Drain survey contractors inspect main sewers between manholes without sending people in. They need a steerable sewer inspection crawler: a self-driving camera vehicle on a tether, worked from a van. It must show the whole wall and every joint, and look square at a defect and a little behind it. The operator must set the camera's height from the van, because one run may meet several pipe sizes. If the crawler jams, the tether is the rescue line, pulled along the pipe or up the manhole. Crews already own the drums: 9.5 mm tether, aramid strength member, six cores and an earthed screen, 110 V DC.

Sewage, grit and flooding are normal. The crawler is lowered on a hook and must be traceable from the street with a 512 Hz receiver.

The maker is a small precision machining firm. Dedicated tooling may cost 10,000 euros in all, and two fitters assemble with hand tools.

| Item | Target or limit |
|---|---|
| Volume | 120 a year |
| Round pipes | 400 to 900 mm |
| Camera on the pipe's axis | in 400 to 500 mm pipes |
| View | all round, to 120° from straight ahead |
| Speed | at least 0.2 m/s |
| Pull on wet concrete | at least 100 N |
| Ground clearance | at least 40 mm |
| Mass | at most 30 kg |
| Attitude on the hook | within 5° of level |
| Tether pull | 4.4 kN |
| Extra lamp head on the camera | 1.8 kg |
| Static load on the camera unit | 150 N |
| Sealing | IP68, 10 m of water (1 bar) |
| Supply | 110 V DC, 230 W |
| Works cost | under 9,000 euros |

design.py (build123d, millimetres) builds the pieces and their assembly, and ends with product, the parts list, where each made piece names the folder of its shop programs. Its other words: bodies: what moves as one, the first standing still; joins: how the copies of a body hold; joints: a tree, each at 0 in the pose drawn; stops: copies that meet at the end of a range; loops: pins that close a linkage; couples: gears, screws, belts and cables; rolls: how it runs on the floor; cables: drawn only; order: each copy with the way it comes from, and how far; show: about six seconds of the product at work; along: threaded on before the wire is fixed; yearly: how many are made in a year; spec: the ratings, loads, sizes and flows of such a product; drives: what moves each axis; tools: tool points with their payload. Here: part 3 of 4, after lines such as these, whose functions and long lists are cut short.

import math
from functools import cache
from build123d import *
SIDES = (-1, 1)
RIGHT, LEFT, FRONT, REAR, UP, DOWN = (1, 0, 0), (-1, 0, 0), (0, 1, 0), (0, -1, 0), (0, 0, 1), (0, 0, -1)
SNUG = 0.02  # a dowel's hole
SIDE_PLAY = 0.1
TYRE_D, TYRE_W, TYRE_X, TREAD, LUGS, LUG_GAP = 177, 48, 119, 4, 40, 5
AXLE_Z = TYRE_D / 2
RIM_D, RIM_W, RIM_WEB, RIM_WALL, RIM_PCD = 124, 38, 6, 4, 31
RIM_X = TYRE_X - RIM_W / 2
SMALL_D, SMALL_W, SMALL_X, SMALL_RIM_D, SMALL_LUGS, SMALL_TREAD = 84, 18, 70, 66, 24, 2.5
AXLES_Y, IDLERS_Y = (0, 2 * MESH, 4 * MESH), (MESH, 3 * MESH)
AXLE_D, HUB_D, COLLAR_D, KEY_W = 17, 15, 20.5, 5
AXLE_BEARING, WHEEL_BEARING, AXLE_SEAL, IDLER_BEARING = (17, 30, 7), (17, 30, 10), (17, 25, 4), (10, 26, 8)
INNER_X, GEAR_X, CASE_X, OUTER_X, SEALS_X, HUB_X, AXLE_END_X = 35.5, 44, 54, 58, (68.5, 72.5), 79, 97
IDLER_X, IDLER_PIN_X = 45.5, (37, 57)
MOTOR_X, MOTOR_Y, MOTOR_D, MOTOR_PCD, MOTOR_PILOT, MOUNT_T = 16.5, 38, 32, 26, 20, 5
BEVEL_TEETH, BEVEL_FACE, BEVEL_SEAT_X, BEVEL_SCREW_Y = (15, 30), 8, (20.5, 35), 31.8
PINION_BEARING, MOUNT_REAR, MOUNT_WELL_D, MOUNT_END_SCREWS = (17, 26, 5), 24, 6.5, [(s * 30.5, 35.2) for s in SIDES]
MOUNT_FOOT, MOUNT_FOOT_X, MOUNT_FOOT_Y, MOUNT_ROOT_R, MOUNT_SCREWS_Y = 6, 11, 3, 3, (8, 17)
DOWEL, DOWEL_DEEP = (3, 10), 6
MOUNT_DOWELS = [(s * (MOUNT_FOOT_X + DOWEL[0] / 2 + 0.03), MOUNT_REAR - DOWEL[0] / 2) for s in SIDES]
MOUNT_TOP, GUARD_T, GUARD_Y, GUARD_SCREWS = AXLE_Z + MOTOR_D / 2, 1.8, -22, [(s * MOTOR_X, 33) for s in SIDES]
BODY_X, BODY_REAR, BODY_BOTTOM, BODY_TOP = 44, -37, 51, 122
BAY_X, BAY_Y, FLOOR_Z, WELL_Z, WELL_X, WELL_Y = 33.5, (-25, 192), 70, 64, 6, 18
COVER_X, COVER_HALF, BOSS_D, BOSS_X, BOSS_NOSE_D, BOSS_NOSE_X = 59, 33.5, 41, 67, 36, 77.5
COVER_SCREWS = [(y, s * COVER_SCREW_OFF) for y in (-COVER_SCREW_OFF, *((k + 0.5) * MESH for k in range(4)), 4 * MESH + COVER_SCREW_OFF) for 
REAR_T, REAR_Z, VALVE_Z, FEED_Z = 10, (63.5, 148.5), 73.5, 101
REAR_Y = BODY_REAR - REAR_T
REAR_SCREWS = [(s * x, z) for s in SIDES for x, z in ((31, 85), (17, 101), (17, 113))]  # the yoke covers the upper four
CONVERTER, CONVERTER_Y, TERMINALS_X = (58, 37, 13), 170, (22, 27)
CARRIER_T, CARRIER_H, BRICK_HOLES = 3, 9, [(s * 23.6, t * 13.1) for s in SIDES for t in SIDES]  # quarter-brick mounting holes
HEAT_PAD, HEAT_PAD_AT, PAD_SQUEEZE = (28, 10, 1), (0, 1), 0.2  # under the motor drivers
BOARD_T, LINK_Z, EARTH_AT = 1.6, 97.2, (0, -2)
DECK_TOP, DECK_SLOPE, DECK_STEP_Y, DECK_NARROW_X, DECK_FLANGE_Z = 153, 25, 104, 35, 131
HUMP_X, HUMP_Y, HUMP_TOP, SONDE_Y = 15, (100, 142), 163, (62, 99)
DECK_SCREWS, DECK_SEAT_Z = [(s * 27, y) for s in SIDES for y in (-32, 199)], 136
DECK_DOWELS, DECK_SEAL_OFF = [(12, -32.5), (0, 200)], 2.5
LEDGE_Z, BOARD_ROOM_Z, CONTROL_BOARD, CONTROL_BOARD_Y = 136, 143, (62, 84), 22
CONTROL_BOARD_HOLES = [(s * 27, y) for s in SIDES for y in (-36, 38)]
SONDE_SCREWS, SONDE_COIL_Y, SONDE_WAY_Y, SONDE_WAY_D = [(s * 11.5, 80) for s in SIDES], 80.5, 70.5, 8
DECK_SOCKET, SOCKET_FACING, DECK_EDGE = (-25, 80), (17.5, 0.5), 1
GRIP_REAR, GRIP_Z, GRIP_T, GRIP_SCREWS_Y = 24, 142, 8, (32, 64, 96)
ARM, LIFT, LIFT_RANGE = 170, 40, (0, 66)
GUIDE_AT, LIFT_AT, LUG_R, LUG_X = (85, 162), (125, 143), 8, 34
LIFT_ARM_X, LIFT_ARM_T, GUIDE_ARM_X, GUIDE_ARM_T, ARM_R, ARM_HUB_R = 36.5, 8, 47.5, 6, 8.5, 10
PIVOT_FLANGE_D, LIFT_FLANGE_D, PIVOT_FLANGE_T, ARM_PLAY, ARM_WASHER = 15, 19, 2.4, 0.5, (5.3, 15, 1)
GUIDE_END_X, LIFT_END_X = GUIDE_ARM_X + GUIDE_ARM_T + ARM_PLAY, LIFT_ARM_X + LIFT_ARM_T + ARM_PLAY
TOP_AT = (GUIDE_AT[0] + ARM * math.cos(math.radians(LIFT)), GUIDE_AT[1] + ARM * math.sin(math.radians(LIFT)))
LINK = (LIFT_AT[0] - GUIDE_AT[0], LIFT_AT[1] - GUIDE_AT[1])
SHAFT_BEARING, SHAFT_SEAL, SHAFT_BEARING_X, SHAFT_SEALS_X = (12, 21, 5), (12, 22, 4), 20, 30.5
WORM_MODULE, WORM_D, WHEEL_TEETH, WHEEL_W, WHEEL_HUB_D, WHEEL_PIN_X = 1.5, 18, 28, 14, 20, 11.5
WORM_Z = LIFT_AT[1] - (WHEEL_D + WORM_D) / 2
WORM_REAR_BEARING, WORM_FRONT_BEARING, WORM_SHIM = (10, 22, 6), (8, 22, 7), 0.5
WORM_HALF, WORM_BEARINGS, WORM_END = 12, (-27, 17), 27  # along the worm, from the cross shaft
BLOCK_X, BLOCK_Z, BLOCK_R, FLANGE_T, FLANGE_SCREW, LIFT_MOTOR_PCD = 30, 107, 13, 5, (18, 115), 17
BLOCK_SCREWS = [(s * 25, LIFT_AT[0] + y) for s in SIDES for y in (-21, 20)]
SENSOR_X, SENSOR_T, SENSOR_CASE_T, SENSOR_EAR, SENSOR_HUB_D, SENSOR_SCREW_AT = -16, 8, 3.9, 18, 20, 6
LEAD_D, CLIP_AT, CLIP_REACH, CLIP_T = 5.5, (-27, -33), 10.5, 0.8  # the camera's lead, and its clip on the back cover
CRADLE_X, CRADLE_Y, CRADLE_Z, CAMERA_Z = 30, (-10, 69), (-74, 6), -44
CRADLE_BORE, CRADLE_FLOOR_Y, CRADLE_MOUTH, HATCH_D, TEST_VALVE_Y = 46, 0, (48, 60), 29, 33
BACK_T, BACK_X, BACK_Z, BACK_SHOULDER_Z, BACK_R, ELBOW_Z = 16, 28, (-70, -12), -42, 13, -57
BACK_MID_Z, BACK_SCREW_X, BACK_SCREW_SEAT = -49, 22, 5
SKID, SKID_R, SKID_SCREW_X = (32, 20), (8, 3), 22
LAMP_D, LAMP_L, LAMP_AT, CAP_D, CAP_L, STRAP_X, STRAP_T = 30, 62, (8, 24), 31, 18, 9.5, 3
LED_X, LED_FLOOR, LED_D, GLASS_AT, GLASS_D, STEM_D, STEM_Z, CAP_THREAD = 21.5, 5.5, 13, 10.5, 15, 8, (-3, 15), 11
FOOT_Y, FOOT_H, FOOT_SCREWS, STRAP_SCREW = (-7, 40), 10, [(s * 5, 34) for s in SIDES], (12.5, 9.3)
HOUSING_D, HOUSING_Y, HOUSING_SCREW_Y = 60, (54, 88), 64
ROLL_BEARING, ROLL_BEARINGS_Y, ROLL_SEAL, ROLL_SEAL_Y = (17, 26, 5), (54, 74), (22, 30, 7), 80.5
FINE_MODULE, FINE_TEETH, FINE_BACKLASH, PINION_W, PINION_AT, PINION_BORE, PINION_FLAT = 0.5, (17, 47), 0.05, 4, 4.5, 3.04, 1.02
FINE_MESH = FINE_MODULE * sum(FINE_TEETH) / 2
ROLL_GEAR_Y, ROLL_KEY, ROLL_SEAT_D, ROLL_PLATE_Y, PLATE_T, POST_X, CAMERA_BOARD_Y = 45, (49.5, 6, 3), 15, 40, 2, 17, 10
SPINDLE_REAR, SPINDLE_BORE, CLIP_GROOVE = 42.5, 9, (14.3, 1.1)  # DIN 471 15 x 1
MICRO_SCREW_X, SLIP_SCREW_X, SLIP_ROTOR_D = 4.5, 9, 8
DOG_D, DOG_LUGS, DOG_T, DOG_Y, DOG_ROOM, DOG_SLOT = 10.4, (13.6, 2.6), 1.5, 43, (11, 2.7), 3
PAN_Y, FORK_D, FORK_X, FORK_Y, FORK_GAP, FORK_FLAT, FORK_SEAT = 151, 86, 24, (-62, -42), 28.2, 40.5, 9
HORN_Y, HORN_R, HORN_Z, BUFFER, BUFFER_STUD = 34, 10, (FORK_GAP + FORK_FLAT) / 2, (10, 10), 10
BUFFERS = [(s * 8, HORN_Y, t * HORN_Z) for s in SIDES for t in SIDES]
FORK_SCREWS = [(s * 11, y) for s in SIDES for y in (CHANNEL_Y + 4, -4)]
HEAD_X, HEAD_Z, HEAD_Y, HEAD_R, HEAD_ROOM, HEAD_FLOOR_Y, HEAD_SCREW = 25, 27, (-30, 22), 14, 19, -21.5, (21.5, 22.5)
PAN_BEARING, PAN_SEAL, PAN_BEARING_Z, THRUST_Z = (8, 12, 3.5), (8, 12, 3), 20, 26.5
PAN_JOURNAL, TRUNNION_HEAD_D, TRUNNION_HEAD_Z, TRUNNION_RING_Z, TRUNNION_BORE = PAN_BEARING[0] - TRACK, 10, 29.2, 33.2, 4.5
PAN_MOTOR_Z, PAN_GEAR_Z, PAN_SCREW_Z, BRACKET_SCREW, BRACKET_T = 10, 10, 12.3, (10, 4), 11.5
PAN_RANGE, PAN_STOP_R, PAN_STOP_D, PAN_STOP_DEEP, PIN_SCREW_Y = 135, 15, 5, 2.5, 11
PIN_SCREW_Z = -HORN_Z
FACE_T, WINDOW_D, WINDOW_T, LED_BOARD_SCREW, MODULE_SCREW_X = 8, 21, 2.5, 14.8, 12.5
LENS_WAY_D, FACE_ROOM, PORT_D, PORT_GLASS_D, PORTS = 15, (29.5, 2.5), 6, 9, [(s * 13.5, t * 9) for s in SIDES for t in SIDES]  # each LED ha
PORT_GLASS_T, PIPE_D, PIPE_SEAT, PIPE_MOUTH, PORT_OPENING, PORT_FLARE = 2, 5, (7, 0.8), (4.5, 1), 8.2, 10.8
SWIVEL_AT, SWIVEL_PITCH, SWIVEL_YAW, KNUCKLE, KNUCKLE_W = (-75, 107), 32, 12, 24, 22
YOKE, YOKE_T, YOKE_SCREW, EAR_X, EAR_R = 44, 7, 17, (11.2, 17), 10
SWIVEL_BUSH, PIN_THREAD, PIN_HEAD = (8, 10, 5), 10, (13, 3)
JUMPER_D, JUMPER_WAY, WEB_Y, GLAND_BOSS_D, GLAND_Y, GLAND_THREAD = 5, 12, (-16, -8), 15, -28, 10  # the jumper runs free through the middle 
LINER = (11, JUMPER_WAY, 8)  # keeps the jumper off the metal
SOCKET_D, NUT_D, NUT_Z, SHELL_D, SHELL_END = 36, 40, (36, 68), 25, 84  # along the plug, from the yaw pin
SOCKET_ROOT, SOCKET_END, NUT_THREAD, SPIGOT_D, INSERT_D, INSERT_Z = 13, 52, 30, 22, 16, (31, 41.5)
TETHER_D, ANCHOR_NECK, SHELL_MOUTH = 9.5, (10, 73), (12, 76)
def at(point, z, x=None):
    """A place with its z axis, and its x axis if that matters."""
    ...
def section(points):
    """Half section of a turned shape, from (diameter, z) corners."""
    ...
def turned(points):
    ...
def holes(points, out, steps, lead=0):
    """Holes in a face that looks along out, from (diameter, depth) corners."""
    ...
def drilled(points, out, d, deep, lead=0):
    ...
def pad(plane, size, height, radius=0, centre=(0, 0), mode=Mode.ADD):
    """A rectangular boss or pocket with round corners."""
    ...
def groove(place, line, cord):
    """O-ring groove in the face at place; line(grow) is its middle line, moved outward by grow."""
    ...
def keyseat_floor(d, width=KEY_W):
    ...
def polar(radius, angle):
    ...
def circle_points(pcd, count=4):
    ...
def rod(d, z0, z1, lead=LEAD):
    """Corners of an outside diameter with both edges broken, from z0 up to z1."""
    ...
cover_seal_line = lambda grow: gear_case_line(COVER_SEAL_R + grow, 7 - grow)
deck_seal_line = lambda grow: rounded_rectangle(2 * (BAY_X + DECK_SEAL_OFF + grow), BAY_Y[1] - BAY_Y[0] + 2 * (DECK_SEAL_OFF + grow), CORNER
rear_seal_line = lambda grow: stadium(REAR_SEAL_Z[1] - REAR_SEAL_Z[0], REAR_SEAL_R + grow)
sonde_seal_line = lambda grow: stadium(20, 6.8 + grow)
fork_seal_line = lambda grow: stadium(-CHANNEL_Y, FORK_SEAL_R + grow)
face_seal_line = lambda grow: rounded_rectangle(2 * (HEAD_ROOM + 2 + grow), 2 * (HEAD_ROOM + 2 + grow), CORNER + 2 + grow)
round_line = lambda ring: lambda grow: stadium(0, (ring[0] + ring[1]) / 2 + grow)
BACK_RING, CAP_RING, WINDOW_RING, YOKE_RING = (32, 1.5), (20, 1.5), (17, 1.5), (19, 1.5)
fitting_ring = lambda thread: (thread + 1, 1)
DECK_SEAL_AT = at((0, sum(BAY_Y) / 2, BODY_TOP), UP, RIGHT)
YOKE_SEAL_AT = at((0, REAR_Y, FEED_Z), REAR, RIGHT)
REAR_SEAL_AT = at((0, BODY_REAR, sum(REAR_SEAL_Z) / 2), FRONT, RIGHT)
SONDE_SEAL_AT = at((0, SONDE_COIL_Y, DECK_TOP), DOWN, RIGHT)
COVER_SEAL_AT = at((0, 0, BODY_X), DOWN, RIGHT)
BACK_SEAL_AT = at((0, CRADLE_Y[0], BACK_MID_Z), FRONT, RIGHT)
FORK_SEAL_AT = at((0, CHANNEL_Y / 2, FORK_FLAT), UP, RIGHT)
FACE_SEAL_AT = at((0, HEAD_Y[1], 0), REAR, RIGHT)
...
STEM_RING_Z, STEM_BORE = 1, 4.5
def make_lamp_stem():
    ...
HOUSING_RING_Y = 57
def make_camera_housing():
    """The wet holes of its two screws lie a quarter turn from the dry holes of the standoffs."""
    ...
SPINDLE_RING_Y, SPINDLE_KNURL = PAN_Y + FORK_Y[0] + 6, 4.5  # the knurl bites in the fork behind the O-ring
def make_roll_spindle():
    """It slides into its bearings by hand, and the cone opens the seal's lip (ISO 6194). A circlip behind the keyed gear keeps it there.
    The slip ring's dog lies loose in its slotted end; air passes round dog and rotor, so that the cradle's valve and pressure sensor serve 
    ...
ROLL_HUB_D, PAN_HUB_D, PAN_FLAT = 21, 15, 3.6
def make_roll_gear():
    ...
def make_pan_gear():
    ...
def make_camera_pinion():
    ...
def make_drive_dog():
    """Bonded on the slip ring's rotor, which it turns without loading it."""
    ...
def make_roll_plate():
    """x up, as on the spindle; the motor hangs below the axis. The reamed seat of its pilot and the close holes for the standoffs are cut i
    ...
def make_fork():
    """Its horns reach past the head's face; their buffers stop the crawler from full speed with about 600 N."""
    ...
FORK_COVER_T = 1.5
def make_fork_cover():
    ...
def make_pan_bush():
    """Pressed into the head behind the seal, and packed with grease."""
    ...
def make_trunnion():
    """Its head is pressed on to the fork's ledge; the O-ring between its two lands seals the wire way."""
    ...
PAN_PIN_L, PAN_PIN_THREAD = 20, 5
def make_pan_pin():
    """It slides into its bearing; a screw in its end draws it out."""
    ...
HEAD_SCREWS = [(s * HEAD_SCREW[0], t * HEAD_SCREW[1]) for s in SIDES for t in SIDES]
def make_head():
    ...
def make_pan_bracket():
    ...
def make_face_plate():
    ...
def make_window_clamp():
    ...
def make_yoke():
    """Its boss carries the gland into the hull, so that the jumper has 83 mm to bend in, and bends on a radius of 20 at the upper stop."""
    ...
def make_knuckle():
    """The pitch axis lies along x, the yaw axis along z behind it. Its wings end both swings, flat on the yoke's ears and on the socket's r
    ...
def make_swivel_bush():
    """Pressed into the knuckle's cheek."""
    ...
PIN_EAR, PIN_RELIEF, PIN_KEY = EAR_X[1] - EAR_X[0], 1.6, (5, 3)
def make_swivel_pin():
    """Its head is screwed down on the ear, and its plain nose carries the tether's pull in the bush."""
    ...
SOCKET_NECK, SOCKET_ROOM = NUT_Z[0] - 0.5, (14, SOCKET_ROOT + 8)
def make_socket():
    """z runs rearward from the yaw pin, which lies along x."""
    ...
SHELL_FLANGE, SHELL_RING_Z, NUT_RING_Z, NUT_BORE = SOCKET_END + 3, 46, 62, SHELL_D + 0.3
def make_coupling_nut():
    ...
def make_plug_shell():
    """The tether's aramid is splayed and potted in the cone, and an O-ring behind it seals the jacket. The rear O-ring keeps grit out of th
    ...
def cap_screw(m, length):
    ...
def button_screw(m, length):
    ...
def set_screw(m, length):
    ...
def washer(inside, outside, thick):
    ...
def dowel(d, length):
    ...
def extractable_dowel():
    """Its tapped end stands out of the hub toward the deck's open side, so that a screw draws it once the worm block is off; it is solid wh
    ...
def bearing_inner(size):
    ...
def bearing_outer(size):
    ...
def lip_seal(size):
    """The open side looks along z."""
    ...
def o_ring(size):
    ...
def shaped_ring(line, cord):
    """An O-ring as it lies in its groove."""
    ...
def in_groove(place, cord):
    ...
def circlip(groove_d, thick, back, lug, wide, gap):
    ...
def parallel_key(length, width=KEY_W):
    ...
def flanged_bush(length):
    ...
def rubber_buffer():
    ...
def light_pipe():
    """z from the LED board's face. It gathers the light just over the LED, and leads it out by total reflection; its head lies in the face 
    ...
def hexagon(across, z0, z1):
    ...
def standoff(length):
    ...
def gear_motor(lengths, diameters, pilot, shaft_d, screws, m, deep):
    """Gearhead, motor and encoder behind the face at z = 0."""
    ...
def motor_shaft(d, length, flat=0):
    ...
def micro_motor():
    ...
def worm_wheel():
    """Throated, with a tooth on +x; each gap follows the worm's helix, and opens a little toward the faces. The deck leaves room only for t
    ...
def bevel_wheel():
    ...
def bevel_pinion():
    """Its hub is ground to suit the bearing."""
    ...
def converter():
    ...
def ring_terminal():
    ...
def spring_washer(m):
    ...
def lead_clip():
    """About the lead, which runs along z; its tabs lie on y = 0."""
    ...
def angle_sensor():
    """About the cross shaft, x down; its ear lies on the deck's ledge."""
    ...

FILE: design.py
def angle_sensor_rotor():
    """It slides on the cross shaft; the set screw in its hub faces the deck's open side."""
    bore, hub = SHAFT_BEARING[0] + SNUG, SENSOR_CASE_T + SIDE_PLAY
    with BuildPart() as rotor:
        revolve(section([(bore, 0), (15.9, 0), (15.9, hub), (SENSOR_HUB_D, hub), (SENSOR_HUB_D, SENSOR_T), (bore, SENSOR_T)]), Axis.Z)
        drilled([(SENSOR_HUB_D / 2, 0, SENSOR_SCREW_AT)], RIGHT, 2.5, SENSOR_HUB_D / 2)  # M2.5
    return rotor.part


UNDER_HEXAGON = at((0, 0, 0), DOWN)


def fitting_seal(thread):
    return in_groove(UNDER_HEXAGON, 1) * o_ring(fitting_ring(thread))


@cache
def fitting(thread, deep, across, high, top):
    """A screwed fitting with an O-ring groove under its hexagon, and a round top of (diameter, height)."""
    with BuildPart() as piece:
        revolve(section([(0, -deep), (thread - 1, -deep), (thread, 0.5 - deep), (thread, 0), (0, 0)]), Axis.Z)
        hexagon(across, 0, high)
        revolve(section([(0, high), (top[0], high), *rod(top[0], 0, top[1], 1)[2:], (0, top[1])]), Axis.Z)
        groove(UNDER_HEXAGON, round_line(fitting_ring(thread)), 1)
    return piece.part


JUMPER_CORES = {"plus": (-1.35, -0.15, 1.2), "minus": (1.35, -0.15, 1.2), "earth": (0, -1.35, 1.2), "signals": (0, 1.15, 1.8)}  # across, up, diameter


def gland():
    with BuildPart() as piece:
        add(fitting(8, GLAND_THREAD, 12, 3, (11, 10)))
        holes([(0, 0, 10)], UP, [(JUMPER_D + 0.4, 1), (8, 1), (8, 7), (JUMPER_D + 0.4, 7), (JUMPER_D + 0.4, 10 + GLAND_THREAD)])
    return piece.part


ELBOW_H, ELBOW_L = 7, 14


def elbow():
    with BuildPart() as piece:
        add(fitting(10, 7, 14, 2, (13, ELBOW_H + 6)))
        add(at((0, 0, ELBOW_H), RIGHT) * turned([(0, 0), (10, 0), (9, ELBOW_L), (0, ELBOW_L)]))
    return piece.part


def slip_ring():
    with BuildPart() as capsule:
        with BuildSketch():
            SlotOverall(2 * SLIP_SCREW_X + 6, 12.5, rotation=90)
            with Locations(*[(0, s * SLIP_SCREW_X) for s in SIDES]):
                Circle(1.1, mode=Mode.SUBTRACT)
        extrude(amount=-2)
        revolve(section([(0, -2), (12.4, -2), (12.4, -20), (0, -20)]), Axis.Z)
        drilled([(0, 0, 0)], UP, SLIP_ROTOR_D + 0.06, 6)
    return capsule.part


def camera_module():
    """Its ears lie on the back of the LED board, at z = 0."""
    with BuildPart() as module:
        pad(Plane.XY, (19, 19), -15, 1.5)
        pad(Plane.XY, (2 * MODULE_SCREW_X + 5, 6), -5.5, 2)
        revolve(section([(0, 0), (14, 0), (14, 6.5), (11, 6.5), (9, 5.8), (0, 6.3)]), Axis.Z)
        drilled([(s * MODULE_SCREW_X, 0, 0) for s in SIDES], UP, 2, 5.5)
    return module.part


@cache
def disc(d, z0, z1):
    return turned([(0, z0), (d, z0), (d, z1), (0, z1)])


# ---------------------------------------------------------------- places
def across(side, y, z=AXLE_Z, x=0):
    """On a cross axis: z outward, x forward."""
    return at((side * x, y, z), (side, 0, 0), FRONT)


def key_at(d, key):
    return at((keyseat_floor(d, *key[2:]), 0, key[0]), RIGHT, UP)


def along(z, flipped=False):
    return Pos(0, 0, z) * Rot(180 * flipped, 0, 0)


AXLES = [across(s, y) for s in SIDES for y in AXLES_Y]  # left rear, middle, front, then right
DRIVE_AXLES, SMALL_AXLES = AXLES[::3], AXLES[1::3]
WHEEL_AXLES = [AXLES[k] for k in (0, 2, 3, 5)]
IDLERS = [across(s, y) for s in SIDES for y in IDLERS_Y]
MOTORS = [at((s * MOTOR_X, MOTOR_Y, AXLE_Z), REAR, (s, 0, 0)) for s in SIDES]
PINIONS = [at((s * MOTOR_X, 0, AXLE_Z), FRONT, (-s, 0, 0)) for s in SIDES]
SHAFT = at((0, *LIFT_AT), RIGHT, DOWN)
SHAFT_ENDS = [across(s, *LIFT_AT) for s in SIDES]
WORM = at((0, LIFT_AT[0], WORM_Z), FRONT, UP)
LIFT_MOTOR = at((0, FLANGE_Y, WORM_Z), FRONT, UP)
ARM_WAY = (0, *polar(1, math.radians(LIFT)))
LIFT_TOP = (TOP_AT[0] + LINK[0], TOP_AT[1] + LINK[1])
CRADLE = Pos(0, *TOP_AT)
LAMP = CRADLE * at((0, *LAMP_AT), RIGHT, FRONT)
CAPS = [LAMP * along(s * LAMP_L / 2, s < 0) for s in SIDES]
LEDS = [LAMP * at((0, 0, s * LED_X), RIGHT) for s in SIDES]
ROLL = CRADLE * at((0, 0, CAMERA_Z), FRONT, UP)
ROLL_MOTOR = ROLL * at((-FINE_MESH, 0, ROLL_PLATE_Y), UP, FRONT)
PAN = CRADLE * Pos(0, PAN_Y, CAMERA_Z)
PAN_ENDS = [PAN * along(0, s < 0) for s in SIDES]
PAN_MOTOR = PAN * Pos(0, -FINE_MESH, PAN_MOTOR_Z)
LED_BOARD = PAN * at((0, HEAD_Y[1] - BOARD_T, 0), FRONT, RIGHT)
CAMERA_BOARD = CRADLE * at((0, CAMERA_BOARD_Y, CAMERA_Z), REAR, RIGHT)
CARRIER = Pos(0, CONVERTER_Y, FLOOR_Z + CONVERTER[2])
DRIVE_BOARD = CARRIER * along(CARRIER_H)
CONTROL = at((0, CONTROL_BOARD_Y, LEDGE_Z), DOWN, LEFT)
GRIPS = [Pos(0, 0, GRIP_Z) * Rot(0, 180 * (s < 0), 0) for s in SIDES]
KNUCKLE_AT = Pos(0, *SWIVEL_AT) * Rot(-SWIVEL_PITCH, 0, 0)
PLUG = KNUCKLE_AT * Pos(0, -KNUCKLE, 0) * Rot(0, 0, SWIVEL_YAW) * at((0, 0, 0), REAR, UP)
SWIVEL_PINS = [*[KNUCKLE_AT * at((s * KNUCKLE_W / 2, 0, 0), (s, 0, 0)) for s in SIDES], *[KNUCKLE_AT * at((0, -KNUCKLE, s * KNUCKLE_W / 2), (0, 0, s)) for s in SIDES]]
GLAND = at((0, GLAND_Y, FEED_Z), FRONT, RIGHT)
YOKE_MOUTH = at((0, REAR_Y - YOKE_T, FEED_Z), FRONT)
LINERS = [YOKE_MOUTH, KNUCKLE_AT * at((0, WEB_Y[1], 0), REAR), PLUG * along(SOCKET_ROOT), YOKE_MOUTH * along(LINER[2])]
VALVES = [at((0, REAR_Y, VALVE_Z), REAR), CRADLE * at((0, TEST_VALVE_Y, CRADLE_Z[0]), DOWN)]  # the hull is tested at 1 bar over, the camera under vacuum, which draws its lips tight
OUTLET = Pos(*DECK_SOCKET, DECK_TOP - SOCKET_FACING[1])

CLIP = CRADLE * Pos(CLIP_AT[0], CRADLE_Y[0] - BACK_T, CLIP_AT[1])
ELBOW = CRADLE * at((0, CRADLE_Y[0] - BACK_T, ELBOW_Z), REAR, (-1, 0, 0.25))

if __name__ == "__main__":
    side_cover, plain_axle, drive_axle, axle_gear, idler_gear, idler_pin = make_side_cover(), make_axle(), make_drive_axle(), make_axle_gear(), make_idler_gear(), make_idler_pin()
    spacer, rim, big_tyre, small_hub, small_tyre, grip = make_spacer(), make_rim(), make_tyre(), make_small_hub(), make_small_tyre(), make_lifting_grip()
    lift_arm, guide_arm, top_pivot, lift_pivot, base_pivot = make_lift_arm(), make_guide_arm(), make_top_pivot(), make_lift_pivot(), make_base_pivot()
    strap, cap, pinion, pan_bush, swivel_bush, swivel_pin = make_lamp_strap(), make_lamp_cap(), make_camera_pinion(), make_pan_bush(), make_swivel_bush(), make_swivel_pin()
    drive_motor = gear_motor((38, 55, 7), (MOTOR_D, MOTOR_D - 0.2, 26), (MOTOR_PILOT - 0.04, 2), 8, circle_points(MOTOR_PCD), 3, 6)
    lift_motor = gear_motor((32, 33, 6), (22, 21.8, 18), (10 - 0.04, 2), 6, [(v, u) for u, v in LIFT_MOTOR_SCREWS], 2, 4.5)
    assembly = Compound(children=[
        Pos() * make_body(),  # Body-1
        *[p * side_cover for p in DRIVE_AXLES],  # Side cover
        *[in_groove(p * COVER_SEAL_AT, 2) * shaped_ring(cover_seal_line, 2) for p in DRIVE_AXLES],  # Side cover seal
        *[p * Pos(u, v, COVER_X - 5) * cap_screw(4, 16) for p in DRIVE_AXLES for u, v in COVER_SCREWS],  # Side cover screw
        *[p * drive_axle for p in DRIVE_AXLES],  # Drive axle
        *[p * plain_axle for k, p in enumerate(AXLES) if k % 3],  # Axle
        *[p * axle_gear for p in AXLES],  # Axle gear
        *[p * key_at(AXLE_D, GEAR_KEY) * parallel_key(GEAR_KEY[1]) for p in AXLES],  # Gear key
        *[p * key_at(HUB_D, HUB_KEY) * parallel_key(HUB_KEY[1]) for p in AXLES],  # Hub key
        *[p * along(INNER_X) * bearing_inner(AXLE_BEARING) for p in AXLES],  # Axle bearing inner ring
        *[p * along(INNER_X) * bearing_outer(AXLE_BEARING) for p in AXLES],  # Axle bearing outer ring
        *[p * along(OUTER_X) * bearing_inner(WHEEL_BEARING) for p in AXLES],  # Wheel bearing inner ring
        *[p * along(OUTER_X) * bearing_outer(WHEEL_BEARING) for p in AXLES],  # Wheel bearing outer ring
        *[p * q * lip_seal(AXLE_SEAL) for q in (along(SEALS_X[1], True), along(SEALS_X[1])) for p in AXLES],  # Axle seal
        *[p * idler_pin for p in IDLERS],  # Idler pin
        *[p * idler_gear for p in IDLERS],  # Idler gear
        *[p * along(IDLER_X) * bearing_inner(IDLER_BEARING) for p in IDLERS],  # Idler bearing inner ring
        *[p * along(IDLER_X) * bearing_outer(IDLER_BEARING) for p in IDLERS],  # Idler bearing outer ring
        *[p * along(MOTOR_X) * bevel_wheel() for p in DRIVE_AXLES],  # Bevel wheel
        *[p * key_at(HUB_D, BEVEL_KEY) * parallel_key(BEVEL_KEY[1]) for p in DRIVE_AXLES],  # Bevel key
        *[p * along(BEVEL_SEAT_X[0] - 1) * circlip(14.3, 1, 2.2, 3.6, 3.4, 3.3) for p in DRIVE_AXLES],  # Bevel circlip
        Pos() * make_motor_mount(),  # Motor mount-1
        *[Pos(0, y, FLOOR_Z + MOUNT_FOOT) * cap_screw(4, 12) for y in MOUNT_SCREWS_Y],  # Mount screw
        *[Pos(*p, MOUNT_TOP) * cap_screw(3, 40) for p in MOUNT_END_SCREWS],  # Mount end screw
        *[Pos(*p, FLOOR_Z - DOWEL_DEEP) * dowel(*DOWEL) for p in MOUNT_DOWELS],  # Mount dowel
        *[p * drive_motor for p in MOTORS],  # Drive motor
        *[p * motor_shaft(8, 21, 3) for p in MOTORS],  # Drive motor shaft
        *[p * Pos(u, v, MOUNT_T) * cap_screw(3, 10) for p in MOTORS for u, v in circle_points(MOTOR_PCD)],  # Drive motor screw
        *[p * bevel_pinion() for p in PINIONS],  # Bevel pinion
        *[p * at((-8, 0, BEVEL_SCREW_Y), LEFT) * set_screw(4, 5) for p in PINIONS],  # Pinion set screw
        *[p * along(MOUNT_REAR) * bearing_inner(PINION_BEARING) for p in PINIONS],  # Pinion bearing inner ring
        *[p * along(MOUNT_REAR) * bearing_outer(PINION_BEARING) for p in PINIONS],  # Pinion bearing outer ring
        Pos() * make_gear_guard(),  # Gear guard-1
        *[Pos(*p, MOUNT_TOP + GUARD_T) * button_screw(3, 6) for p in GUARD_SCREWS],  # Guard screw
        *[WHEEL_AXLES[k] * spacer for k in (0, 3)],  # Red spacer
        *[WHEEL_AXLES[k] * spacer for k in (1, 2)],  # Silver spacer
        *[p * along(TYRE_X) * rim for p in WHEEL_AXLES],  # Rim
        *[p * along(TYRE_X) * big_tyre for p in WHEEL_AXLES],  # Tyre
        *[p * Pos(u, v, RIM_X + RIM_WEB) * cap_screw(5, 16) for p in WHEEL_AXLES for u, v in circle_points(RIM_PCD)],  # Rim screw
        *[p * along(RIM_X + RIM_WEB) * washer(6.4, 18, 1.6) for p in WHEEL_AXLES],  # Wheel washer
        *[p * along(RIM_X + RIM_WEB + 1.6) * spring_washer(6) for p in WHEEL_AXLES],  # Wheel lock washer
        *[p * along(RIM_X + RIM_WEB + 3.2) * cap_screw(6, 25) for p in WHEEL_AXLES],  # Wheel bolt
        *[p * small_hub for p in SMALL_AXLES],  # Small hub
        *[p * along(SMALL_X) * small_tyre for p in SMALL_AXLES],  # Small tyre
        *[p * along(AXLE_END_X) * washer(6.4, 25, 1.5) for p in SMALL_AXLES],  # Small wheel washer
        *[p * along(AXLE_END_X + 1.5) * spring_washer(6) for p in SMALL_AXLES],  # Small wheel lock washer
        *[p * along(AXLE_END_X + 3.1) * cap_screw(6, 12) for p in SMALL_AXLES],  # Small wheel bolt
        Pos(0, CONVERTER_Y, FLOOR_Z) * converter(),  # Converter-1
        Pos(*EARTH_AT, FLOOR_Z) * ring_terminal(),  # Earth lug-1
        Pos(*EARTH_AT, FLOOR_Z + 0.8) * spring_washer(3),  # Earth washer-1
        Pos(*EARTH_AT, FLOOR_Z + 1.6) * cap_screw(3, 6),  # Earth screw-1
        CARRIER * make_board_carrier(),  # Board carrier-1
        CARRIER * Pos(*HEAT_PAD_AT, PEDESTAL_H) * Box(*HEAT_PAD, align=(Align.CENTER, Align.CENTER, Align.MIN)),  # Heat pad-1
        DRIVE_BOARD * make_drive_board(),  # Drive board-1
        *[DRIVE_BOARD * Pos(x, y, BOARD_T) * cap_screw(3, 30) for x, y in BRICK_HOLES],  # Drive board screw
        Pos() * make_deck(),  # Deck-1
        in_groove(DECK_SEAL_AT, 2) * shaped_ring(deck_seal_line, 2),  # Deck seal-1
        *[Pos(x, y, BODY_TOP - DOWEL_DEEP) * dowel(*DOWEL) for x, y in DECK_DOWELS],  # Deck dowel
        *[Pos(x, y, DECK_SEAT_Z) * cap_screw(4, 20) for x, y in DECK_SCREWS],  # Deck screw
        CONTROL * make_control_board(),  # Control board-1
        *[CONTROL * Pos(x, y, BOARD_T) * cap_screw(3, 6) for x, y in CONTROL_BOARD_HOLES],  # Control board screw
        Pos() * make_sonde_housing(),  # Sonde housing-1
        at((0, SONDE_COIL_Y, DECK_TOP + 4.5), FRONT) * disc(7, -8, 12),  # Sonde coil-1
        in_groove(SONDE_SEAL_AT, 1.5) * shaped_ring(sonde_seal_line, 1.5),  # Sonde seal-1
        *[Pos(x, y, HUMP_TOP) * button_screw(3, 14) for x, y in SONDE_SCREWS],  # Sonde screw
        OUTLET * fitting(10, 9, 14, 3, (11, 6)),  # Deck socket-1
        OUTLET * fitting_seal(10),  # Deck socket seal-1
        OUTLET * turned([(11, 3), (13, 3), (13, 10), (8, 14), (0, 14), (0, 6), (11, 6)]),  # Deck plug-1
        *[p * grip for p in GRIPS],  # Lifting grip
        *[across(s, y, GRIP_Z, BODY_X + GRIP_T - 4) * cap_screw(4, 10) for s in SIDES for y in GRIP_SCREWS_Y],  # Grip screw
        SHAFT * make_cross_shaft(),  # Cross shaft-1
        SHAFT * worm_wheel(),  # Worm wheel-1
        SHAFT * at((-WHEEL_HUB_D / 2, 0, WHEEL_PIN_X), RIGHT) * extractable_dowel(),  # Worm wheel pin-1
        SHAFT * along(SENSOR_X) * angle_sensor(),  # Angle sensor-1
        SHAFT * along(SENSOR_X) * angle_sensor_rotor(),  # Angle sensor rotor-1
        SHAFT * at((SENSOR_HUB_D / 2, 0, SENSOR_X + SENSOR_SCREW_AT), RIGHT) * set_screw(2.5, 4),  # Angle sensor set screw-1
        at((SENSOR_X + SENSOR_T / 2 - 1, LIFT_AT[0] + SENSOR_EAR, LEDGE_Z - 3), DOWN) * cap_screw(3, 8),  # Angle sensor screw-1
        *[p * along(SHAFT_BEARING_X) * bearing_inner(SHAFT_BEARING) for p in SHAFT_ENDS],  # Shaft bearing inner ring
        *[p * along(SHAFT_BEARING_X) * bearing_outer(SHAFT_BEARING) for p in SHAFT_ENDS],  # Shaft bearing outer ring
        *[p * along(SHAFT_CLIP_X) * circlip(11.5, 1, 1.8, 3.3, 3.4, 3.3) for p in SHAFT_ENDS],  # Shaft circlip
        *[p * along(SHAFT_SEALS_X, inner) * lip_seal(SHAFT_SEAL) for inner in (True, False) for p in SHAFT_ENDS],  # Shaft seal
        *[p * along(DECK_NARROW_X) * washer(12.2, 23, 1.4) for p in SHAFT_ENDS],  # Seal guard
        Pos() * make_worm_block(),  # Worm block-1
        *[at((x, y, BLOCK_Z + 5), DOWN) * cap_screw(4, 16) for x, y in BLOCK_SCREWS],  # Worm block screw
        WORM * make_worm(),  # Worm-1
        WORM * along(WORM_BEARINGS[0] - WORM_SHIM) * washer(16, WORM_REAR_BEARING[1], WORM_SHIM),  # Worm shim-1
        WORM * along(WORM_BEARINGS[0]) * bearing_inner(WORM_REAR_BEARING),  # Worm rear bearing inner ring-1
        WORM * along(WORM_BEARINGS[0]) * bearing_outer(WORM_REAR_BEARING),  # Worm rear bearing outer ring-1
        WORM * along(WORM_BEARINGS[1]) * bearing_inner(WORM_FRONT_BEARING),  # Worm front bearing inner ring-1
        WORM * along(WORM_BEARINGS[1]) * bearing_outer(WORM_FRONT_BEARING),  # Worm front bearing outer ring-1
        Pos() * make_motor_flange(),  # Motor flange-1
        *[at((s * FLANGE_SCREW[0], FLANGE_Y, FLANGE_SCREW[1]), REAR) * cap_screw(3, 10) for s in SIDES],  # Motor flange screw
        LIFT_MOTOR * lift_motor,  # Lift motor-1
        LIFT_MOTOR * motor_shaft(WORM_BORE - 0.02, 14, 2.5),  # Lift motor shaft-1
        *[LIFT_MOTOR * Pos(v, u, FLANGE_T - 2.3) * cap_screw(2, 6) for u, v in LIFT_MOTOR_SCREWS],  # Lift motor screw
        *[at((x, *LIFT_AT), RIGHT, ARM_WAY) * lift_arm for x in (-LIFT_ARM_X - LIFT_ARM_T, LIFT_ARM_X)],  # Lift arm
        *[p * along(LIFT_ARM_X + LIFT_ARM_T) * washer(*ARM_WASHER) for p in SHAFT_ENDS],  # Lift arm washer
        *[p * along(LIFT_ARM_X + LIFT_ARM_T + 1) * button_screw(5, 10) for p in SHAFT_ENDS],  # Lift arm screw
        *[across(s, *LIFT_TOP) * along(LIFT_ARM_X, True) * flanged_bush(7.5) for s in SIDES],  # Lift arm bush
        *[across(s, *LIFT_TOP) * lift_pivot for s in SIDES],  # Lift pivot
        *[across(s, *LIFT_TOP, LIFT_END_X + ARM_WASHER[2]) * button_screw(5, 30) for s in SIDES],  # Lift pivot screw
        *[at((s * GUIDE_ARM_X, *GUIDE_AT), (s, 0, 0), ARM_WAY) * guide_arm for s in SIDES],  # Guide arm
        *[across(s, *p) * along(GUIDE_ARM_X, True) * flanged_bush(5.5) for p in (GUIDE_AT, TOP_AT) for s in SIDES],  # Guide arm bush
        *[across(s, *GUIDE_AT) * base_pivot for s in SIDES],  # Base pivot
        *[across(s, *GUIDE_AT, GUIDE_END_X + ARM_WASHER[2]) * button_screw(5, 20) for s in SIDES],  # Base pivot screw
        *[across(s, *TOP_AT) * top_pivot for s in SIDES],  # Top pivot
        *[across(s, *TOP_AT, GUIDE_END_X + ARM_WASHER[2]) * button_screw(5, 50) for s in SIDES],  # Top pivot screw
        *[across(s, *p, x) * washer(*ARM_WASHER) for s in SIDES for p, x in ((LIFT_TOP, LIFT_END_X), (GUIDE_AT, GUIDE_END_X), (TOP_AT, GUIDE_END_X))],  # Pivot washer
        CRADLE * make_cradle(),  # Cradle-1
        CRADLE * make_back_cover(),  # Back cover-1
        in_groove(CRADLE * BACK_SEAL_AT, 1.5) * o_ring(BACK_RING),  # Back cover seal-1
        *[CRADLE * at((s * BACK_SCREW_X, CRADLE_Y[0] - BACK_T + BACK_SCREW_SEAT, BACK_MID_Z), REAR) * cap_screw(3, 16) for s in SIDES],  # Back cover screw
        ELBOW * elbow(),  # Camera plug-1
        ELBOW * fitting_seal(10),  # Camera plug seal-1
        CLIP * lead_clip(),  # Lead clip-1
        CLIP * at((CLIP_REACH, -2 * CLIP_T, 0), REAR) * button_screw(3, 6),  # Lead clip screw-1
        CRADLE * make_skid(),  # Skid-1
        *[CRADLE * at((s * SKID_SCREW_X, CRADLE_Y[0] + SKID[0] / 2, CRADLE_Z[0] - SKID[1] + 8), DOWN) * cap_screw(4, 20) for s in SIDES],  # Skid screw
        CRADLE * make_lamp_foot(),  # Lamp foot-1
        *[CRADLE * Pos(x, y, CRADLE_Z[1] + FOOT_H) * cap_screw(3, 16) for x, y in FOOT_SCREWS],  # Lamp foot screw
        LAMP * make_lamp_body(),  # Lamp body-1
        *[LAMP * along(z) * strap for z in (-STRAP_X - STRAP_T, STRAP_X)],  # Lamp strap
        *[CRADLE * across(s, LAMP_AT[0] + t * STRAP_SCREW[0], STRAP_SCREW[1], STRAP_X + STRAP_T) * button_screw(2.5, 8) for s in SIDES for t in SIDES],  # Strap screw
        *[p * cap for p in CAPS],  # Lamp cap
        *[in_groove(p * along(0, True), 1.5) * o_ring(CAP_RING) for p in CAPS],  # Lamp cap seal
        *[p * turned([(0, LED_FLOOR), (12.5, LED_FLOOR), (12.5, LED_FLOOR + 1.5), (6, LED_FLOOR + 1.5), (11.5, GLASS_AT - 0.5), (0, GLASS_AT - 0.5)]) for p in LEDS],  # Lamp LED
        *[p * disc(GLASS_D - 0.1, GLASS_AT, GLASS_AT + 2.5) for p in LEDS],  # Lamp glass
        CRADLE * Pos(0, LAMP_AT[0], 0) * make_lamp_stem(),  # Lamp stem-1
        CRADLE * Pos(0, LAMP_AT[0], STEM_RING_Z) * o_ring((6.3, 1)),  # Lamp stem seal-1
        CRADLE * Pos(0, LAMP_AT[0], STEM_Z[0]) * washer(2.2, STEM_BORE - 0.04, STEM_Z[1] - STEM_Z[0]),  # Stem potting-1
        ROLL * make_camera_housing(),  # Camera housing-1
        ROLL * along(HOUSING_RING_Y) * o_ring((43.5, 1.5)),  # Camera housing seal-1
        *[ROLL * at((s * HOUSING_SCREW_R, 0, HOUSING_SCREW_Y), (s, 0, 0)) * cap_screw(4, 12) for s in SIDES],  # Camera housing screw
        *[ROLL * along(y) * bearing_inner(ROLL_BEARING) for y in ROLL_BEARINGS_Y],  # Roll bearing inner ring
        *[ROLL * along(y) * bearing_outer(ROLL_BEARING) for y in ROLL_BEARINGS_Y],  # Roll bearing outer ring
        ROLL * along(ROLL_SEAL_Y) * lip_seal(ROLL_SEAL),  # Roll seal-1
        ROLL * make_roll_spindle(),  # Roll spindle-1
        ROLL * along(SPINDLE_RING_Y) * o_ring((14.5, 1.5)),  # Roll spindle seal-1
        ROLL * make_roll_gear(),  # Roll gear-1
        ROLL * key_at(ROLL_SEAT_D, ROLL_KEY) * parallel_key(*ROLL_KEY[1:]),  # Roll key-1
        ROLL * along(ROLL_GEAR_Y - 1) * circlip(CLIP_GROOVE[0], 1, 2.2, 3.6, 3.4, 3.3),  # Roll circlip-1
        ROLL * along(ROLL_PLATE_Y) * make_roll_plate(),  # Roll plate-1
        *[ROLL * Pos(0, s * POST_X, 0) * along(HOUSING_Y[0], True) * standoff(12) for s in SIDES],  # Plate standoff
        *[ROLL * Pos(0, s * POST_X, 0) * along(ROLL_PLATE_Y, True) * standoff(30) for s in SIDES],  # Board standoff
        ROLL * along(ROLL_PLATE_Y) * slip_ring(),  # Slip ring-1
        ROLL * along(ROLL_PLATE_Y) * disc(SLIP_ROTOR_D - 0.04, -6, 10),  # Slip ring rotor-1
        ROLL * along(DOG_Y) * make_drive_dog(),  # Drive dog-1
        *[ROLL * Pos(0, s * SLIP_SCREW_X, 0) * along(ROLL_PLATE_Y - 2, True) * cap_screw(2, 4) for s in SIDES],  # Slip ring screw
        *[p * micro_motor() for p in (ROLL_MOTOR, PAN_MOTOR)],  # Camera motor
        *[p * Rot(0, 0, -90) * motor_shaft(3, PINION_AT + PINION_W, 1) for p in (ROLL_MOTOR, PAN_MOTOR)],  # Camera motor shaft
        *[p * Pos(s * MICRO_SCREW_X, 0, PLATE_T) * cap_screw(1.6, 4) for p in (ROLL_MOTOR, PAN_MOTOR) for s in SIDES],  # Camera motor screw
        *[p * along(PINION_AT) * Rot(0, 0, -90) * pinion for p in (ROLL_MOTOR, PAN_MOTOR)],  # Camera pinion
        CAMERA_BOARD * make_camera_board(),  # Camera board-1
        *[CAMERA_BOARD * Pos(s * POST_X, 0, BOARD_T) * cap_screw(2.5, 6) for s in SIDES],  # Camera board screw
        PAN * make_fork(),  # Fork-1
        PAN * along(FORK_FLAT) * make_fork_cover(),  # Fork cover-1
        in_groove(PAN * FORK_SEAL_AT, 1.5) * shaped_ring(fork_seal_line, 1.5),  # Fork cover seal-1
        *[PAN * Pos(x, y, FORK_FLAT + FORK_COVER_T) * cap_screw(2, 5) for x, y in FORK_SCREWS],  # Fork cover screw
        *[PAN * at(p, FRONT) * rubber_buffer() for p in BUFFERS],  # Buffer
        PAN * make_trunnion(),  # Trunnion-1
        PAN * along(TRUNNION_RING_Z) * o_ring((7.5, 1.5)),  # Trunnion seal-1
        PAN * along(-PAN_BEARING_Z - PAN_PIN_L) * make_pan_pin(),  # Pan pin-1
        PAN * at((0, PAN_JOURNAL / 2 + 6, PIN_SCREW_Z), FRONT) * set_screw(4, 6),  # Pan pin set screw-1
        PAN * at((0, -PAN_STOP_R, -HEAD_Z - 8), DOWN) * set_screw(PAN_STOP_D, 10),  # Pan stop-1
        PAN * Rot(0, 0, -90) * make_pan_gear(),  # Pan gear-1
        PAN * at((0, PAN_FLAT + 4, PAN_SCREW_Z), FRONT) * set_screw(2.5, 4),  # Pan gear set screw-1
        PAN * make_head(),  # Head-1
        *[p * along(PAN_BEARING_Z) * pan_bush for p in PAN_ENDS],  # Pan bush
        *[p * along(THRUST_Z - PAN_SEAL[2]) * lip_seal(PAN_SEAL) for p in PAN_ENDS],  # Pan seal
        *[p * along(THRUST_Z) * washer(8.4, 16, 1.6) for p in PAN_ENDS],  # Thrust washer
        PAN * make_pan_bracket(),  # Pan bracket-1
        *[PAN * at((s * BRACKET_SCREW[0], HEAD_FLOOR_Y + BRACKET_T, BRACKET_SCREW[1]), FRONT) * cap_screw(2.5, 16) for s in SIDES],  # Pan bracket screw
        PAN * make_face_plate(),  # Face plate-1
        in_groove(PAN * FACE_SEAL_AT, 1.5) * shaped_ring(face_seal_line, 1.5),  # Face plate seal-1
        in_groove(PAN * WINDOW_SEAL_AT, 1.5) * o_ring(WINDOW_RING),  # Window seal-1
        PAN * WINDOW_SEAL_AT * disc(WINDOW_D, 0, WINDOW_T),  # Window-1
        *[LED_BOARD * Pos(*p, BOARD_T) * light_pipe() for p in PORTS],  # Light pipe
        *[PAN * WINDOW_SEAL_AT * Pos(*p) * disc(PORT_GLASS_D - 0.1, 0, PORT_GLASS_T) for p in PORTS],  # Port glass
        PAN * at((0, HEAD_Y[1] + FACE_T, 0), FRONT, RIGHT) * make_window_clamp(),  # Window clamp-1
        *[PAN * at((x, HEAD_Y[1] + FACE_T + PLATE_T, z), FRONT) * button_screw(2.5, 16) for x, z in HEAD_SCREWS],  # Face screw
        LED_BOARD * make_led_board(),  # LED board-1
        *[LED_BOARD * Pos(x, y) * along(0, True) * cap_screw(2, 5) for x, y in LED_BOARD_DRILLS[1][1]],  # LED board screw
        LED_BOARD * camera_module(),  # Camera module-1
        *[LED_BOARD * Pos(s * MODULE_SCREW_X, 0, BOARD_T) * cap_screw(2, 6) for s in SIDES],  # Camera module screw
        Pos() * make_rear_cover(),  # Rear cover-1
        in_groove(REAR_SEAL_AT, 2) * shaped_ring(rear_seal_line, 2),  # Rear cover seal-1
        *[at((x, REAR_Y + 4.5, z), REAR) * cap_screw(4, 12) for x, z in REAR_SCREWS],  # Rear cover screw

        *[p * fitting(6, 7, 11, 4, (9, 13)) for p in VALVES],  # Valve
        *[p * fitting_seal(6) for p in VALVES],  # Valve seal
        GLAND * gland(),  # Jumper gland-1
        GLAND * along(3) * washer(JUMPER_D, 8, 6),  # Gland insert-1
        GLAND * fitting_seal(8),  # Gland seal-1
        Pos() * make_yoke(),  # Yoke-1
        in_groove(YOKE_SEAL_AT, 1.5) * o_ring(YOKE_RING),  # Yoke seal-1
        *[at((s * YOKE_SCREW, REAR_Y - YOKE_T, SWIVEL_AT[1] + t * YOKE_SCREW), REAR) * cap_screw(4, 16) for s in SIDES for t in SIDES],  # Yoke screw
        KNUCKLE_AT * make_knuckle(),  # Knuckle-1
        *[p * along(-SWIVEL_BUSH[2]) * swivel_bush for p in SWIVEL_PINS],  # Swivel bush
        *[p * along(EAR_X[1] - KNUCKLE_W / 2) * swivel_pin for p in SWIVEL_PINS],  # Swivel pin
        *[p * washer(*LINER) for p in LINERS],  # Jumper bush
        PLUG * make_socket(),  # Socket-1
        PLUG * along(SOCKET_ROOM[1]) * washer(JUMPER_D, SOCKET_ROOM[0] - 0.04, INSERT_Z[0] - SOCKET_ROOM[1]),  # Socket potting-1
        PLUG * disc(INSERT_D - 0.05, *INSERT_Z),  # Socket insert-1
        PLUG * make_plug_shell(),  # Plug shell-1
        PLUG * disc(INSERT_D - 0.05, INSERT_Z[1], SOCKET_END),  # Plug insert-1
        PLUG * along(SHELL_RING_Z) * o_ring((19.5, 1.5)),  # Plug seal-1
        PLUG * along(NUT_RING_Z) * o_ring((22.5, 1.5)),  # Nut ring-1
        PLUG * turned([(JUMPER_D, SOCKET_END), (INSERT_D - 0.04, SOCKET_END), (ANCHOR_NECK[0] - 0.04, ANCHOR_NECK[1]), (JUMPER_D, ANCHOR_NECK[1])]),  # Anchor potting-1
        PLUG * along(SHELL_MOUTH[1] + 1) * o_ring((9.2, 1.5)),  # Tether seal-1
        PLUG * make_coupling_nut(),  # Coupling nut-1
        PLUG * turned([(TETHER_D, SHELL_MOUTH[1] + 2), (SHELL_MOUTH[0], SHELL_MOUTH[1] + 2), (SHELL_MOUTH[0], SHELL_END), (13.5, SHELL_END), (11.5, SHELL_END + 22), (TETHER_D, SHELL_END + 22)]),  # Tether sleeve-1
    ])


# ---------------------------------------------------------------- product
def n(name, *numbers):
    return [f"{name}-{k}" for k in numbers or (1,)]


def every(name, count):
    return n(name, *range(1, count + 1))


def rings(name, *numbers):
    return n(f"{name} inner ring", *numbers) + n(f"{name} outer ring", *numbers)


def point(place, x=0, y=0, z=0):
    return [round(v, 3) for v in (place * Pos(x, y, z)).position]


def way(place, x=0, y=0, z=1):
    return [round(v, 5) for v in (place * Pos(x, y, z)).position - place.position]


def thread(male, d, pitch, start, end):
    return {"male": male, "d": d, "pitch": pitch, "from": list(start), "to": list(end)}


def made(name, material, finish, **more):
    return {name: {"folder": name.lower().replace(" ", "_"), "material": material, "finish": finish, **more}}


def bought(name, material, finish, grams, **more):
    return {"bought": name, "material": material, "finish": finish, "grams": grams, **more}


def steel_screw(name):
    return {"bought": name, "material": "stainless steel 304", "finish": "stainless steel"}


def ring_pair(name, kind):
    return {f"{name} {ring} ring": {"bought": kind} for ring in ("inner", "outer")}


def rubber(name, grams):
    return bought(name, "rubber NBR", "black rubber", grams)


def put(copies, side=UP, travel=40, **more):
    return {"put": copies, "from": list(side), "travel": travel, **more}


def group(name, first, *steps):
    return {"group": name, "steps": [{"put": first}, *steps]}


BRASS, ALUMINIUM, STAINLESS, ALLOY_STEEL = "brass C360", "aluminium 6061-T6", "stainless steel 303", "alloy steel 42CrMo4"
SHAFT_STEEL = "stainless steel 420"
SHEET_STAINLESS, GREY = "stainless steel 304", "#77756c anodised aluminium"
NICKEL, RED, BLACK, BRIGHT, DARK = "#8f8e80 satin nickel", "#a8303f anodised aluminium", "#151515 anodised aluminium", "stainless steel", "#45423e stainless steel"
DRIVE_MOTOR = "planetary gear motor 32 mm, 24 V 1.8 A, 111:1, 52 rpm, 4.5 N m, Hall encoder"
LIFT_MOTOR_NAME = "planetary gear motor 22 mm, 24 V 0.4 A, 157:1, 32 rpm, 1.2 N m, encoder"
CAMERA_MOTOR = "micro metal gear motor 12 x 10, 12 V 0.1 A, 1000:1, 18 rpm, 0.2 N m, slip clutch at 0.3 N m, encoder"
BEVEL_PAIR = "hardened bevel gear, module 1.5, 2:1,"
ANGLE_SENSOR = "hollow-shaft potentiometer with set-screw hub, 12 mm bore, 10 kohm, 5 V"
GLAND_NAME = "cable gland M8 x 1, cable 3 to 5 mm, IP68, stainless and nbr"
SLIP_RING = "capsule slip ring 12.4 mm, 12 ways, 2 A"
POST_THREADS = lambda length: [thread(True, 2.5, 0.45, (0, 0, 0), (0, 0, -6)), thread(False, 2.5, 0.45, (0, 0, length), (0, 0, length - 5.5))]

PIECES = {
    **made("Body", BRASS, NICKEL), **made("Side cover", BRASS, NICKEL), **made("Deck", BRASS, NICKEL), **made("Rear cover", BRASS, NICKEL),
    **made("Sonde housing", "PVC", "#8f8e80 plastic"), **made("Lifting grip", ALUMINIUM, GREY), **made("Board carrier", ALUMINIUM, "aluminium"),
    **made("Axle", SHAFT_STEEL, BRIGHT), **made("Drive axle", SHAFT_STEEL, BRIGHT), **made("Axle gear", ALLOY_STEEL, "blackened steel"), **made("Idler gear", ALLOY_STEEL, "blackened steel"),
    **made("Idler pin", STAINLESS, BRIGHT), **made("Motor mount", ALUMINIUM, "aluminium"), **made("Gear guard", "ASA", "black plastic"),
    **made("Red spacer", ALUMINIUM, RED, folder="spacer"), **made("Silver spacer", ALUMINIUM, "#c4c4b4 anodised aluminium", folder="spacer"),
    **made("Rim", ALUMINIUM, BLACK), **made("Tyre", "rubber NR", "black rubber"), **made("Small hub", ALUMINIUM, BLACK), **made("Small tyre", "rubber NR", "black rubber"),
    **made("Cross shaft", SHAFT_STEEL, BRIGHT), **made("Worm", ALLOY_STEEL, "blackened steel"),
    **made("Worm block", ALUMINIUM, "aluminium"), **made("Motor flange", ALUMINIUM, "aluminium"),
    **made("Lift arm", SHEET_STAINLESS, "#6e6a63 stainless steel"), **made("Guide arm", SHEET_STAINLESS, "#6e6a63 stainless steel"),
    **made("Top pivot", SHAFT_STEEL, BRIGHT), **made("Lift pivot", SHAFT_STEEL, BRIGHT), **made("Base pivot", SHAFT_STEEL, BRIGHT),
    **made("Cradle", ALUMINIUM, RED), **made("Back cover", ALUMINIUM, "#e8607a anodised aluminium"), **made("Skid", STAINLESS, BRIGHT),
    **made("Lamp foot", BRASS, "brass"), **made("Lamp strap", SHEET_STAINLESS, BRIGHT), **made("Lamp stem", STAINLESS, BRIGHT),
    **made("Lamp body", ALUMINIUM, BLACK, threads=[thread(False, 8, 1, (0, 0, s * LAMP_L / 2), (0, 0, s * (LAMP_L / 2 - CAP_THREAD - 2))) for s in SIDES]),
    **made("Lamp cap", STAINLESS, "polished stainless steel", threads=[thread(True, 8, 1, (0, 0, -2), (0, 0, -CAP_THREAD))]),
    **made("Camera housing", STAINLESS, BRIGHT), **made("Roll spindle", STAINLESS, BRIGHT), **made("Roll gear", BRASS, "brass"), **made("Pan gear", BRASS, "brass"),
    **made("Camera pinion", BRASS, "brass"), **made("Roll plate", SHEET_STAINLESS, BRIGHT), **made("Fork", ALUMINIUM, GREY), **made("Fork cover", SHEET_STAINLESS, BRIGHT),
    **made("Trunnion", STAINLESS, BRIGHT), **made("Pan pin", STAINLESS, BRIGHT), **made("Head", ALUMINIUM, BLACK), **made("Pan bracket", ALUMINIUM, "aluminium"), **made("Face plate", ALUMINIUM, BLACK),
    **made("Window clamp", SHEET_STAINLESS, BRIGHT), **made("Knuckle", SHAFT_STEEL, DARK), **made("Swivel bush", "phosphor bronze", "bronze"),
    **made("Pan bush", "phosphor bronze", "bronze"), **made("Drive dog", SHEET_STAINLESS, BRIGHT),
    **made("Yoke", SHAFT_STEEL, BRIGHT, threads=[thread(False, PIN_THREAD, 1, *[(s * x, *SWIVEL_AT) for x in reversed(EAR_X)]) for s in SIDES]),
    **made("Swivel pin", SHAFT_STEEL, BRIGHT, threads=[thread(True, PIN_THREAD, 1, (0, 0, -PIN_RELIEF), (0, 0, -PIN_EAR))]),
    **made("Socket", SHAFT_STEEL, DARK, threads=[thread(True, NUT_THREAD, 1.5, (0, 0, SOCKET_END), (0, 0, NUT_Z[0] + 2.5)),
                                               *[thread(False, PIN_THREAD, 1, *[(s * x, 0, 0) for x in reversed(EAR_X)]) for s in SIDES]]),
    **made("Coupling nut", STAINLESS, DARK, threads=[thread(False, NUT_THREAD, 1.5, (0, 0, NUT_Z[0]), (0, 0, SOCKET_END))]), **made("Plug shell", STAINLESS, "polished stainless steel"),
    **made("Drive board", "FR4", "green"), **made("Control board", "FR4", "green"), **made("Camera board", "FR4", "green"), **made("LED board", "FR4", "white"),
    **{name: steel_screw(kind) for name, kind in {
        "Side cover screw": "ISO4762 M4x16", "Mount screw": "ISO4762 M4x12", "Drive motor screw": "ISO4762 M3x10", "Pinion set screw": "ISO4026 M4x5", "Rim screw": "ISO4762 M5x16",
        "Wheel bolt": "ISO4762 M6x25", "Small wheel bolt": "ISO4762 M6x12", "Earth screw": "ISO4762 M3x6", "Drive board screw": "ISO4762 M3x30", "Deck screw": "ISO4762 M4x20",
        "Control board screw": "ISO4762 M3x6", "Sonde screw": "ISO7380 M3x14", "Grip screw": "ISO4762 M4x10", "Angle sensor screw": "ISO4762 M3x8", "Worm block screw": "ISO4762 M4x16",
        "Guard screw": "ISO7380 M3x6", "Motor flange screw": "ISO4762 M3x10", "Lift motor screw": "ISO4762 M2x6", "Lift arm screw": "ISO7380 M5x10", "Back cover screw": "ISO4762 M3x16",
        "Skid screw": "ISO4762 M4x20", "Lamp foot screw": "ISO4762 M3x16", "Strap screw": "ISO7380 M2.5x8", "Camera housing screw": "ISO4762 M4x12",
        "Slip ring screw": "ISO4762 M2x4", "Camera motor screw": "ISO4762 M1.6x4", "Camera board screw": "ISO4762 M2.5x6", "Fork cover screw": "ISO4762 M2x5",
        "Angle sensor set screw": "ISO4026 M2.5x4", "Pan gear set screw": "ISO4026 M2.5x4", "Pan bracket screw": "ISO4762 M2.5x16", "Face screw": "ISO7380 M2.5x16", "LED board screw": "ISO4762 M2x5",
        "Camera module screw": "ISO4762 M2x6", "Rear cover screw": "ISO4762 M4x12", "Yoke screw": "ISO4762 M4x16",
        "Lead clip screw": "ISO7380 M3x6", "Pan pin set screw": "ISO4026 M4x6", "Pan stop": "ISO4026 M5x10", "Deck dowel": "ISO2338 3x10", "Mount dowel": "ISO2338 3x10",
        "Mount end screw": "ISO4762 M3x40", "Base pivot screw": "ISO7380 M5x20", "Lift pivot screw": "ISO7380 M5x30", "Top pivot screw": "ISO7380 M5x50"}.items()},
    "Worm wheel pin": bought("hardened pull dowel 4 m6 x 28 with M2.5 extraction thread", "bearing steel", "steel", 2.6),
    "Worm wheel": bought("throated worm wheel, module 1.5, 28 teeth, one start, right hand, bore 12, cut back to a sector", "phosphor bronze", "bronze", 80),
    "Worm shim": bought("shim ring DIN 988 16 x 22 x 0.5", "spring steel", "steel", 0.7),
    **{f"Wheel bearing {ring} ring": bought("double-row angular contact ball bearing 3903 17 x 30 x 10", "bearing steel", "steel", grams) for ring, grams in (("inner", 10), ("outer", 16))},
    **ring_pair("Axle bearing", "BEARING 6903"), **ring_pair("Idler bearing", "BEARING 6000"), **ring_pair("Shaft bearing", "BEARING 6801"),
    **ring_pair("Pinion bearing", "BEARING 6803"), **ring_pair("Roll bearing", "BEARING 6803"),
    **{f"Worm {end} bearing {ring} ring": bought(f"angular contact ball bearing {kind}", "bearing steel", "steel", grams)
       for end, kind in (("rear", "71900 AC 10 x 22 x 6"), ("front", "708 A 8 x 22 x 7")) for ring, grams in (("inner", 4), ("outer", 7))},
    "Buffer": bought("rubber buffer 10 x 10 M4, one stainless stud 10 mm, 70 Shore A", "rubber CR", "black rubber", 2.5, threads=[thread(True, 4, 0.7, (0, 0, 0), (0, 0, -BUFFER_STUD))]),
    "Axle seal": rubber("rotary shaft seal 17 x 25 x 4, nbr", 2), "Shaft seal": rubber("rotary shaft seal 12 x 22 x 4, nbr", 2.5),
    "Roll seal": rubber("rotary shaft seal 22 x 30 x 7, nbr", 4), "Pan seal": rubber("rotary shaft seal 8 x 12 x 3, nbr", 0.4),
    "Side cover seal": rubber("O-ring 210 x 2, nbr", 2.6), "Deck seal": rubber("O-ring 180 x 2, nbr", 2.2), "Rear cover seal": rubber("O-ring 33 x 2, nbr", 0.4),
    "Sonde seal": rubber("O-ring 25 x 1.5, nbr", 0.2), "Fork cover seal": rubber("O-ring 44 x 1.5, nbr", 0.3), "Face plate seal": rubber("O-ring 47 x 1.5, nbr", 0.3),
    **{name: {"bought": f"ORING {size}", "material": "rubber NBR"} for name, size in {
        "Back cover seal": "32x1.5", "Lamp cap seal": "20x1.5", "Lamp stem seal": "6.3x1", "Camera housing seal": "43.5x1.5", "Window seal": "17x1.5", "Plug seal": "19.5x1.5", "Nut ring": "22.5x1.5",
        "Roll spindle seal": "14.5x1.5", "Trunnion seal": "7.5x1.5", "Yoke seal": "19x1.5", "Tether seal": "9.2x1.5", "Deck socket seal": "11x1", "Camera plug seal": "11x1", "Gland seal": "9x1", "Valve seal": "7x1"}.items()},
    **{name: bought("parallel key DIN6885 A 5 x 5 x 14, steel C45", "steel C45", "bright steel", 2.5) for name in ("Gear key", "Bevel key")},
    "Hub key": bought("parallel key DIN6885 A 5 x 5 x 16, stainless", "stainless steel 316", BRIGHT, 2.9),
    "Roll key": bought("parallel key DIN6885 A 3 x 3 x 6, steel C45", "steel C45", "bright steel", 0.4),
    **{name: bought("shaft circlip DIN 471 15 x 1, groove 14.3 x 1.1", "spring steel", "blackened spring steel", 0.7, flexible=True) for name in ("Bevel circlip", "Roll circlip")},
    "Shaft circlip": bought("shaft circlip DIN 471 12 x 1, groove 11.5 x 1.1", "spring steel", "blackened spring steel", 0.5, flexible=True),
    **{name: bought("spring lock washer M6, DIN 127 B, 6.1 x 11.8 x 1.6, stainless", "stainless spring steel 301", BRIGHT, 0.8) for name in ("Wheel lock washer", "Small wheel lock washer")},
    "Lead clip": bought("P-clip for 5.5 mm cable, 6 wide, M3, nylon", "pa66", "black plastic", 0.3),
    "Seal guard": bought("ptfe washer M12, 12.2 x 23 x 1.4", "PTFE", "white plastic", 0.9),
    "Heat pad": bought("thermal gap pad 28 x 10 x 1, 5 W/m K, insulating, self-adhesive", "silicone rubber", "grey rubber", 0.8),
    "Wheel washer": bought("large washer ISO7093 M6, 18 x 1.6, stainless", SHEET_STAINLESS, BRIGHT, 2.8),
    "Small wheel washer": bought("penny washer M6, 25 x 1.5, stainless", SHEET_STAINLESS, BRIGHT, 5.4),
    **{name: bought("large washer ISO7093 M5, 15 x 1, stainless", SHEET_STAINLESS, BRIGHT, 1.2) for name in ("Lift arm washer", "Pivot washer")},
    "Thrust washer": bought("ptfe washer M8, 8.4 x 16 x 1.6", "PTFE", "white plastic", 0.5),
    "Lift arm bush": bought("flanged plain bush 8 x 10 x 7.5, flange 15, plastic, for use under water", "acetal (POM) with solid lubricant", "dark grey plastic", 0.45),
    "Guide arm bush": bought("flanged plain bush 8 x 10 x 5.5, flange 15, plastic, for use under water", "acetal (POM) with solid lubricant", "dark grey plastic", 0.37),
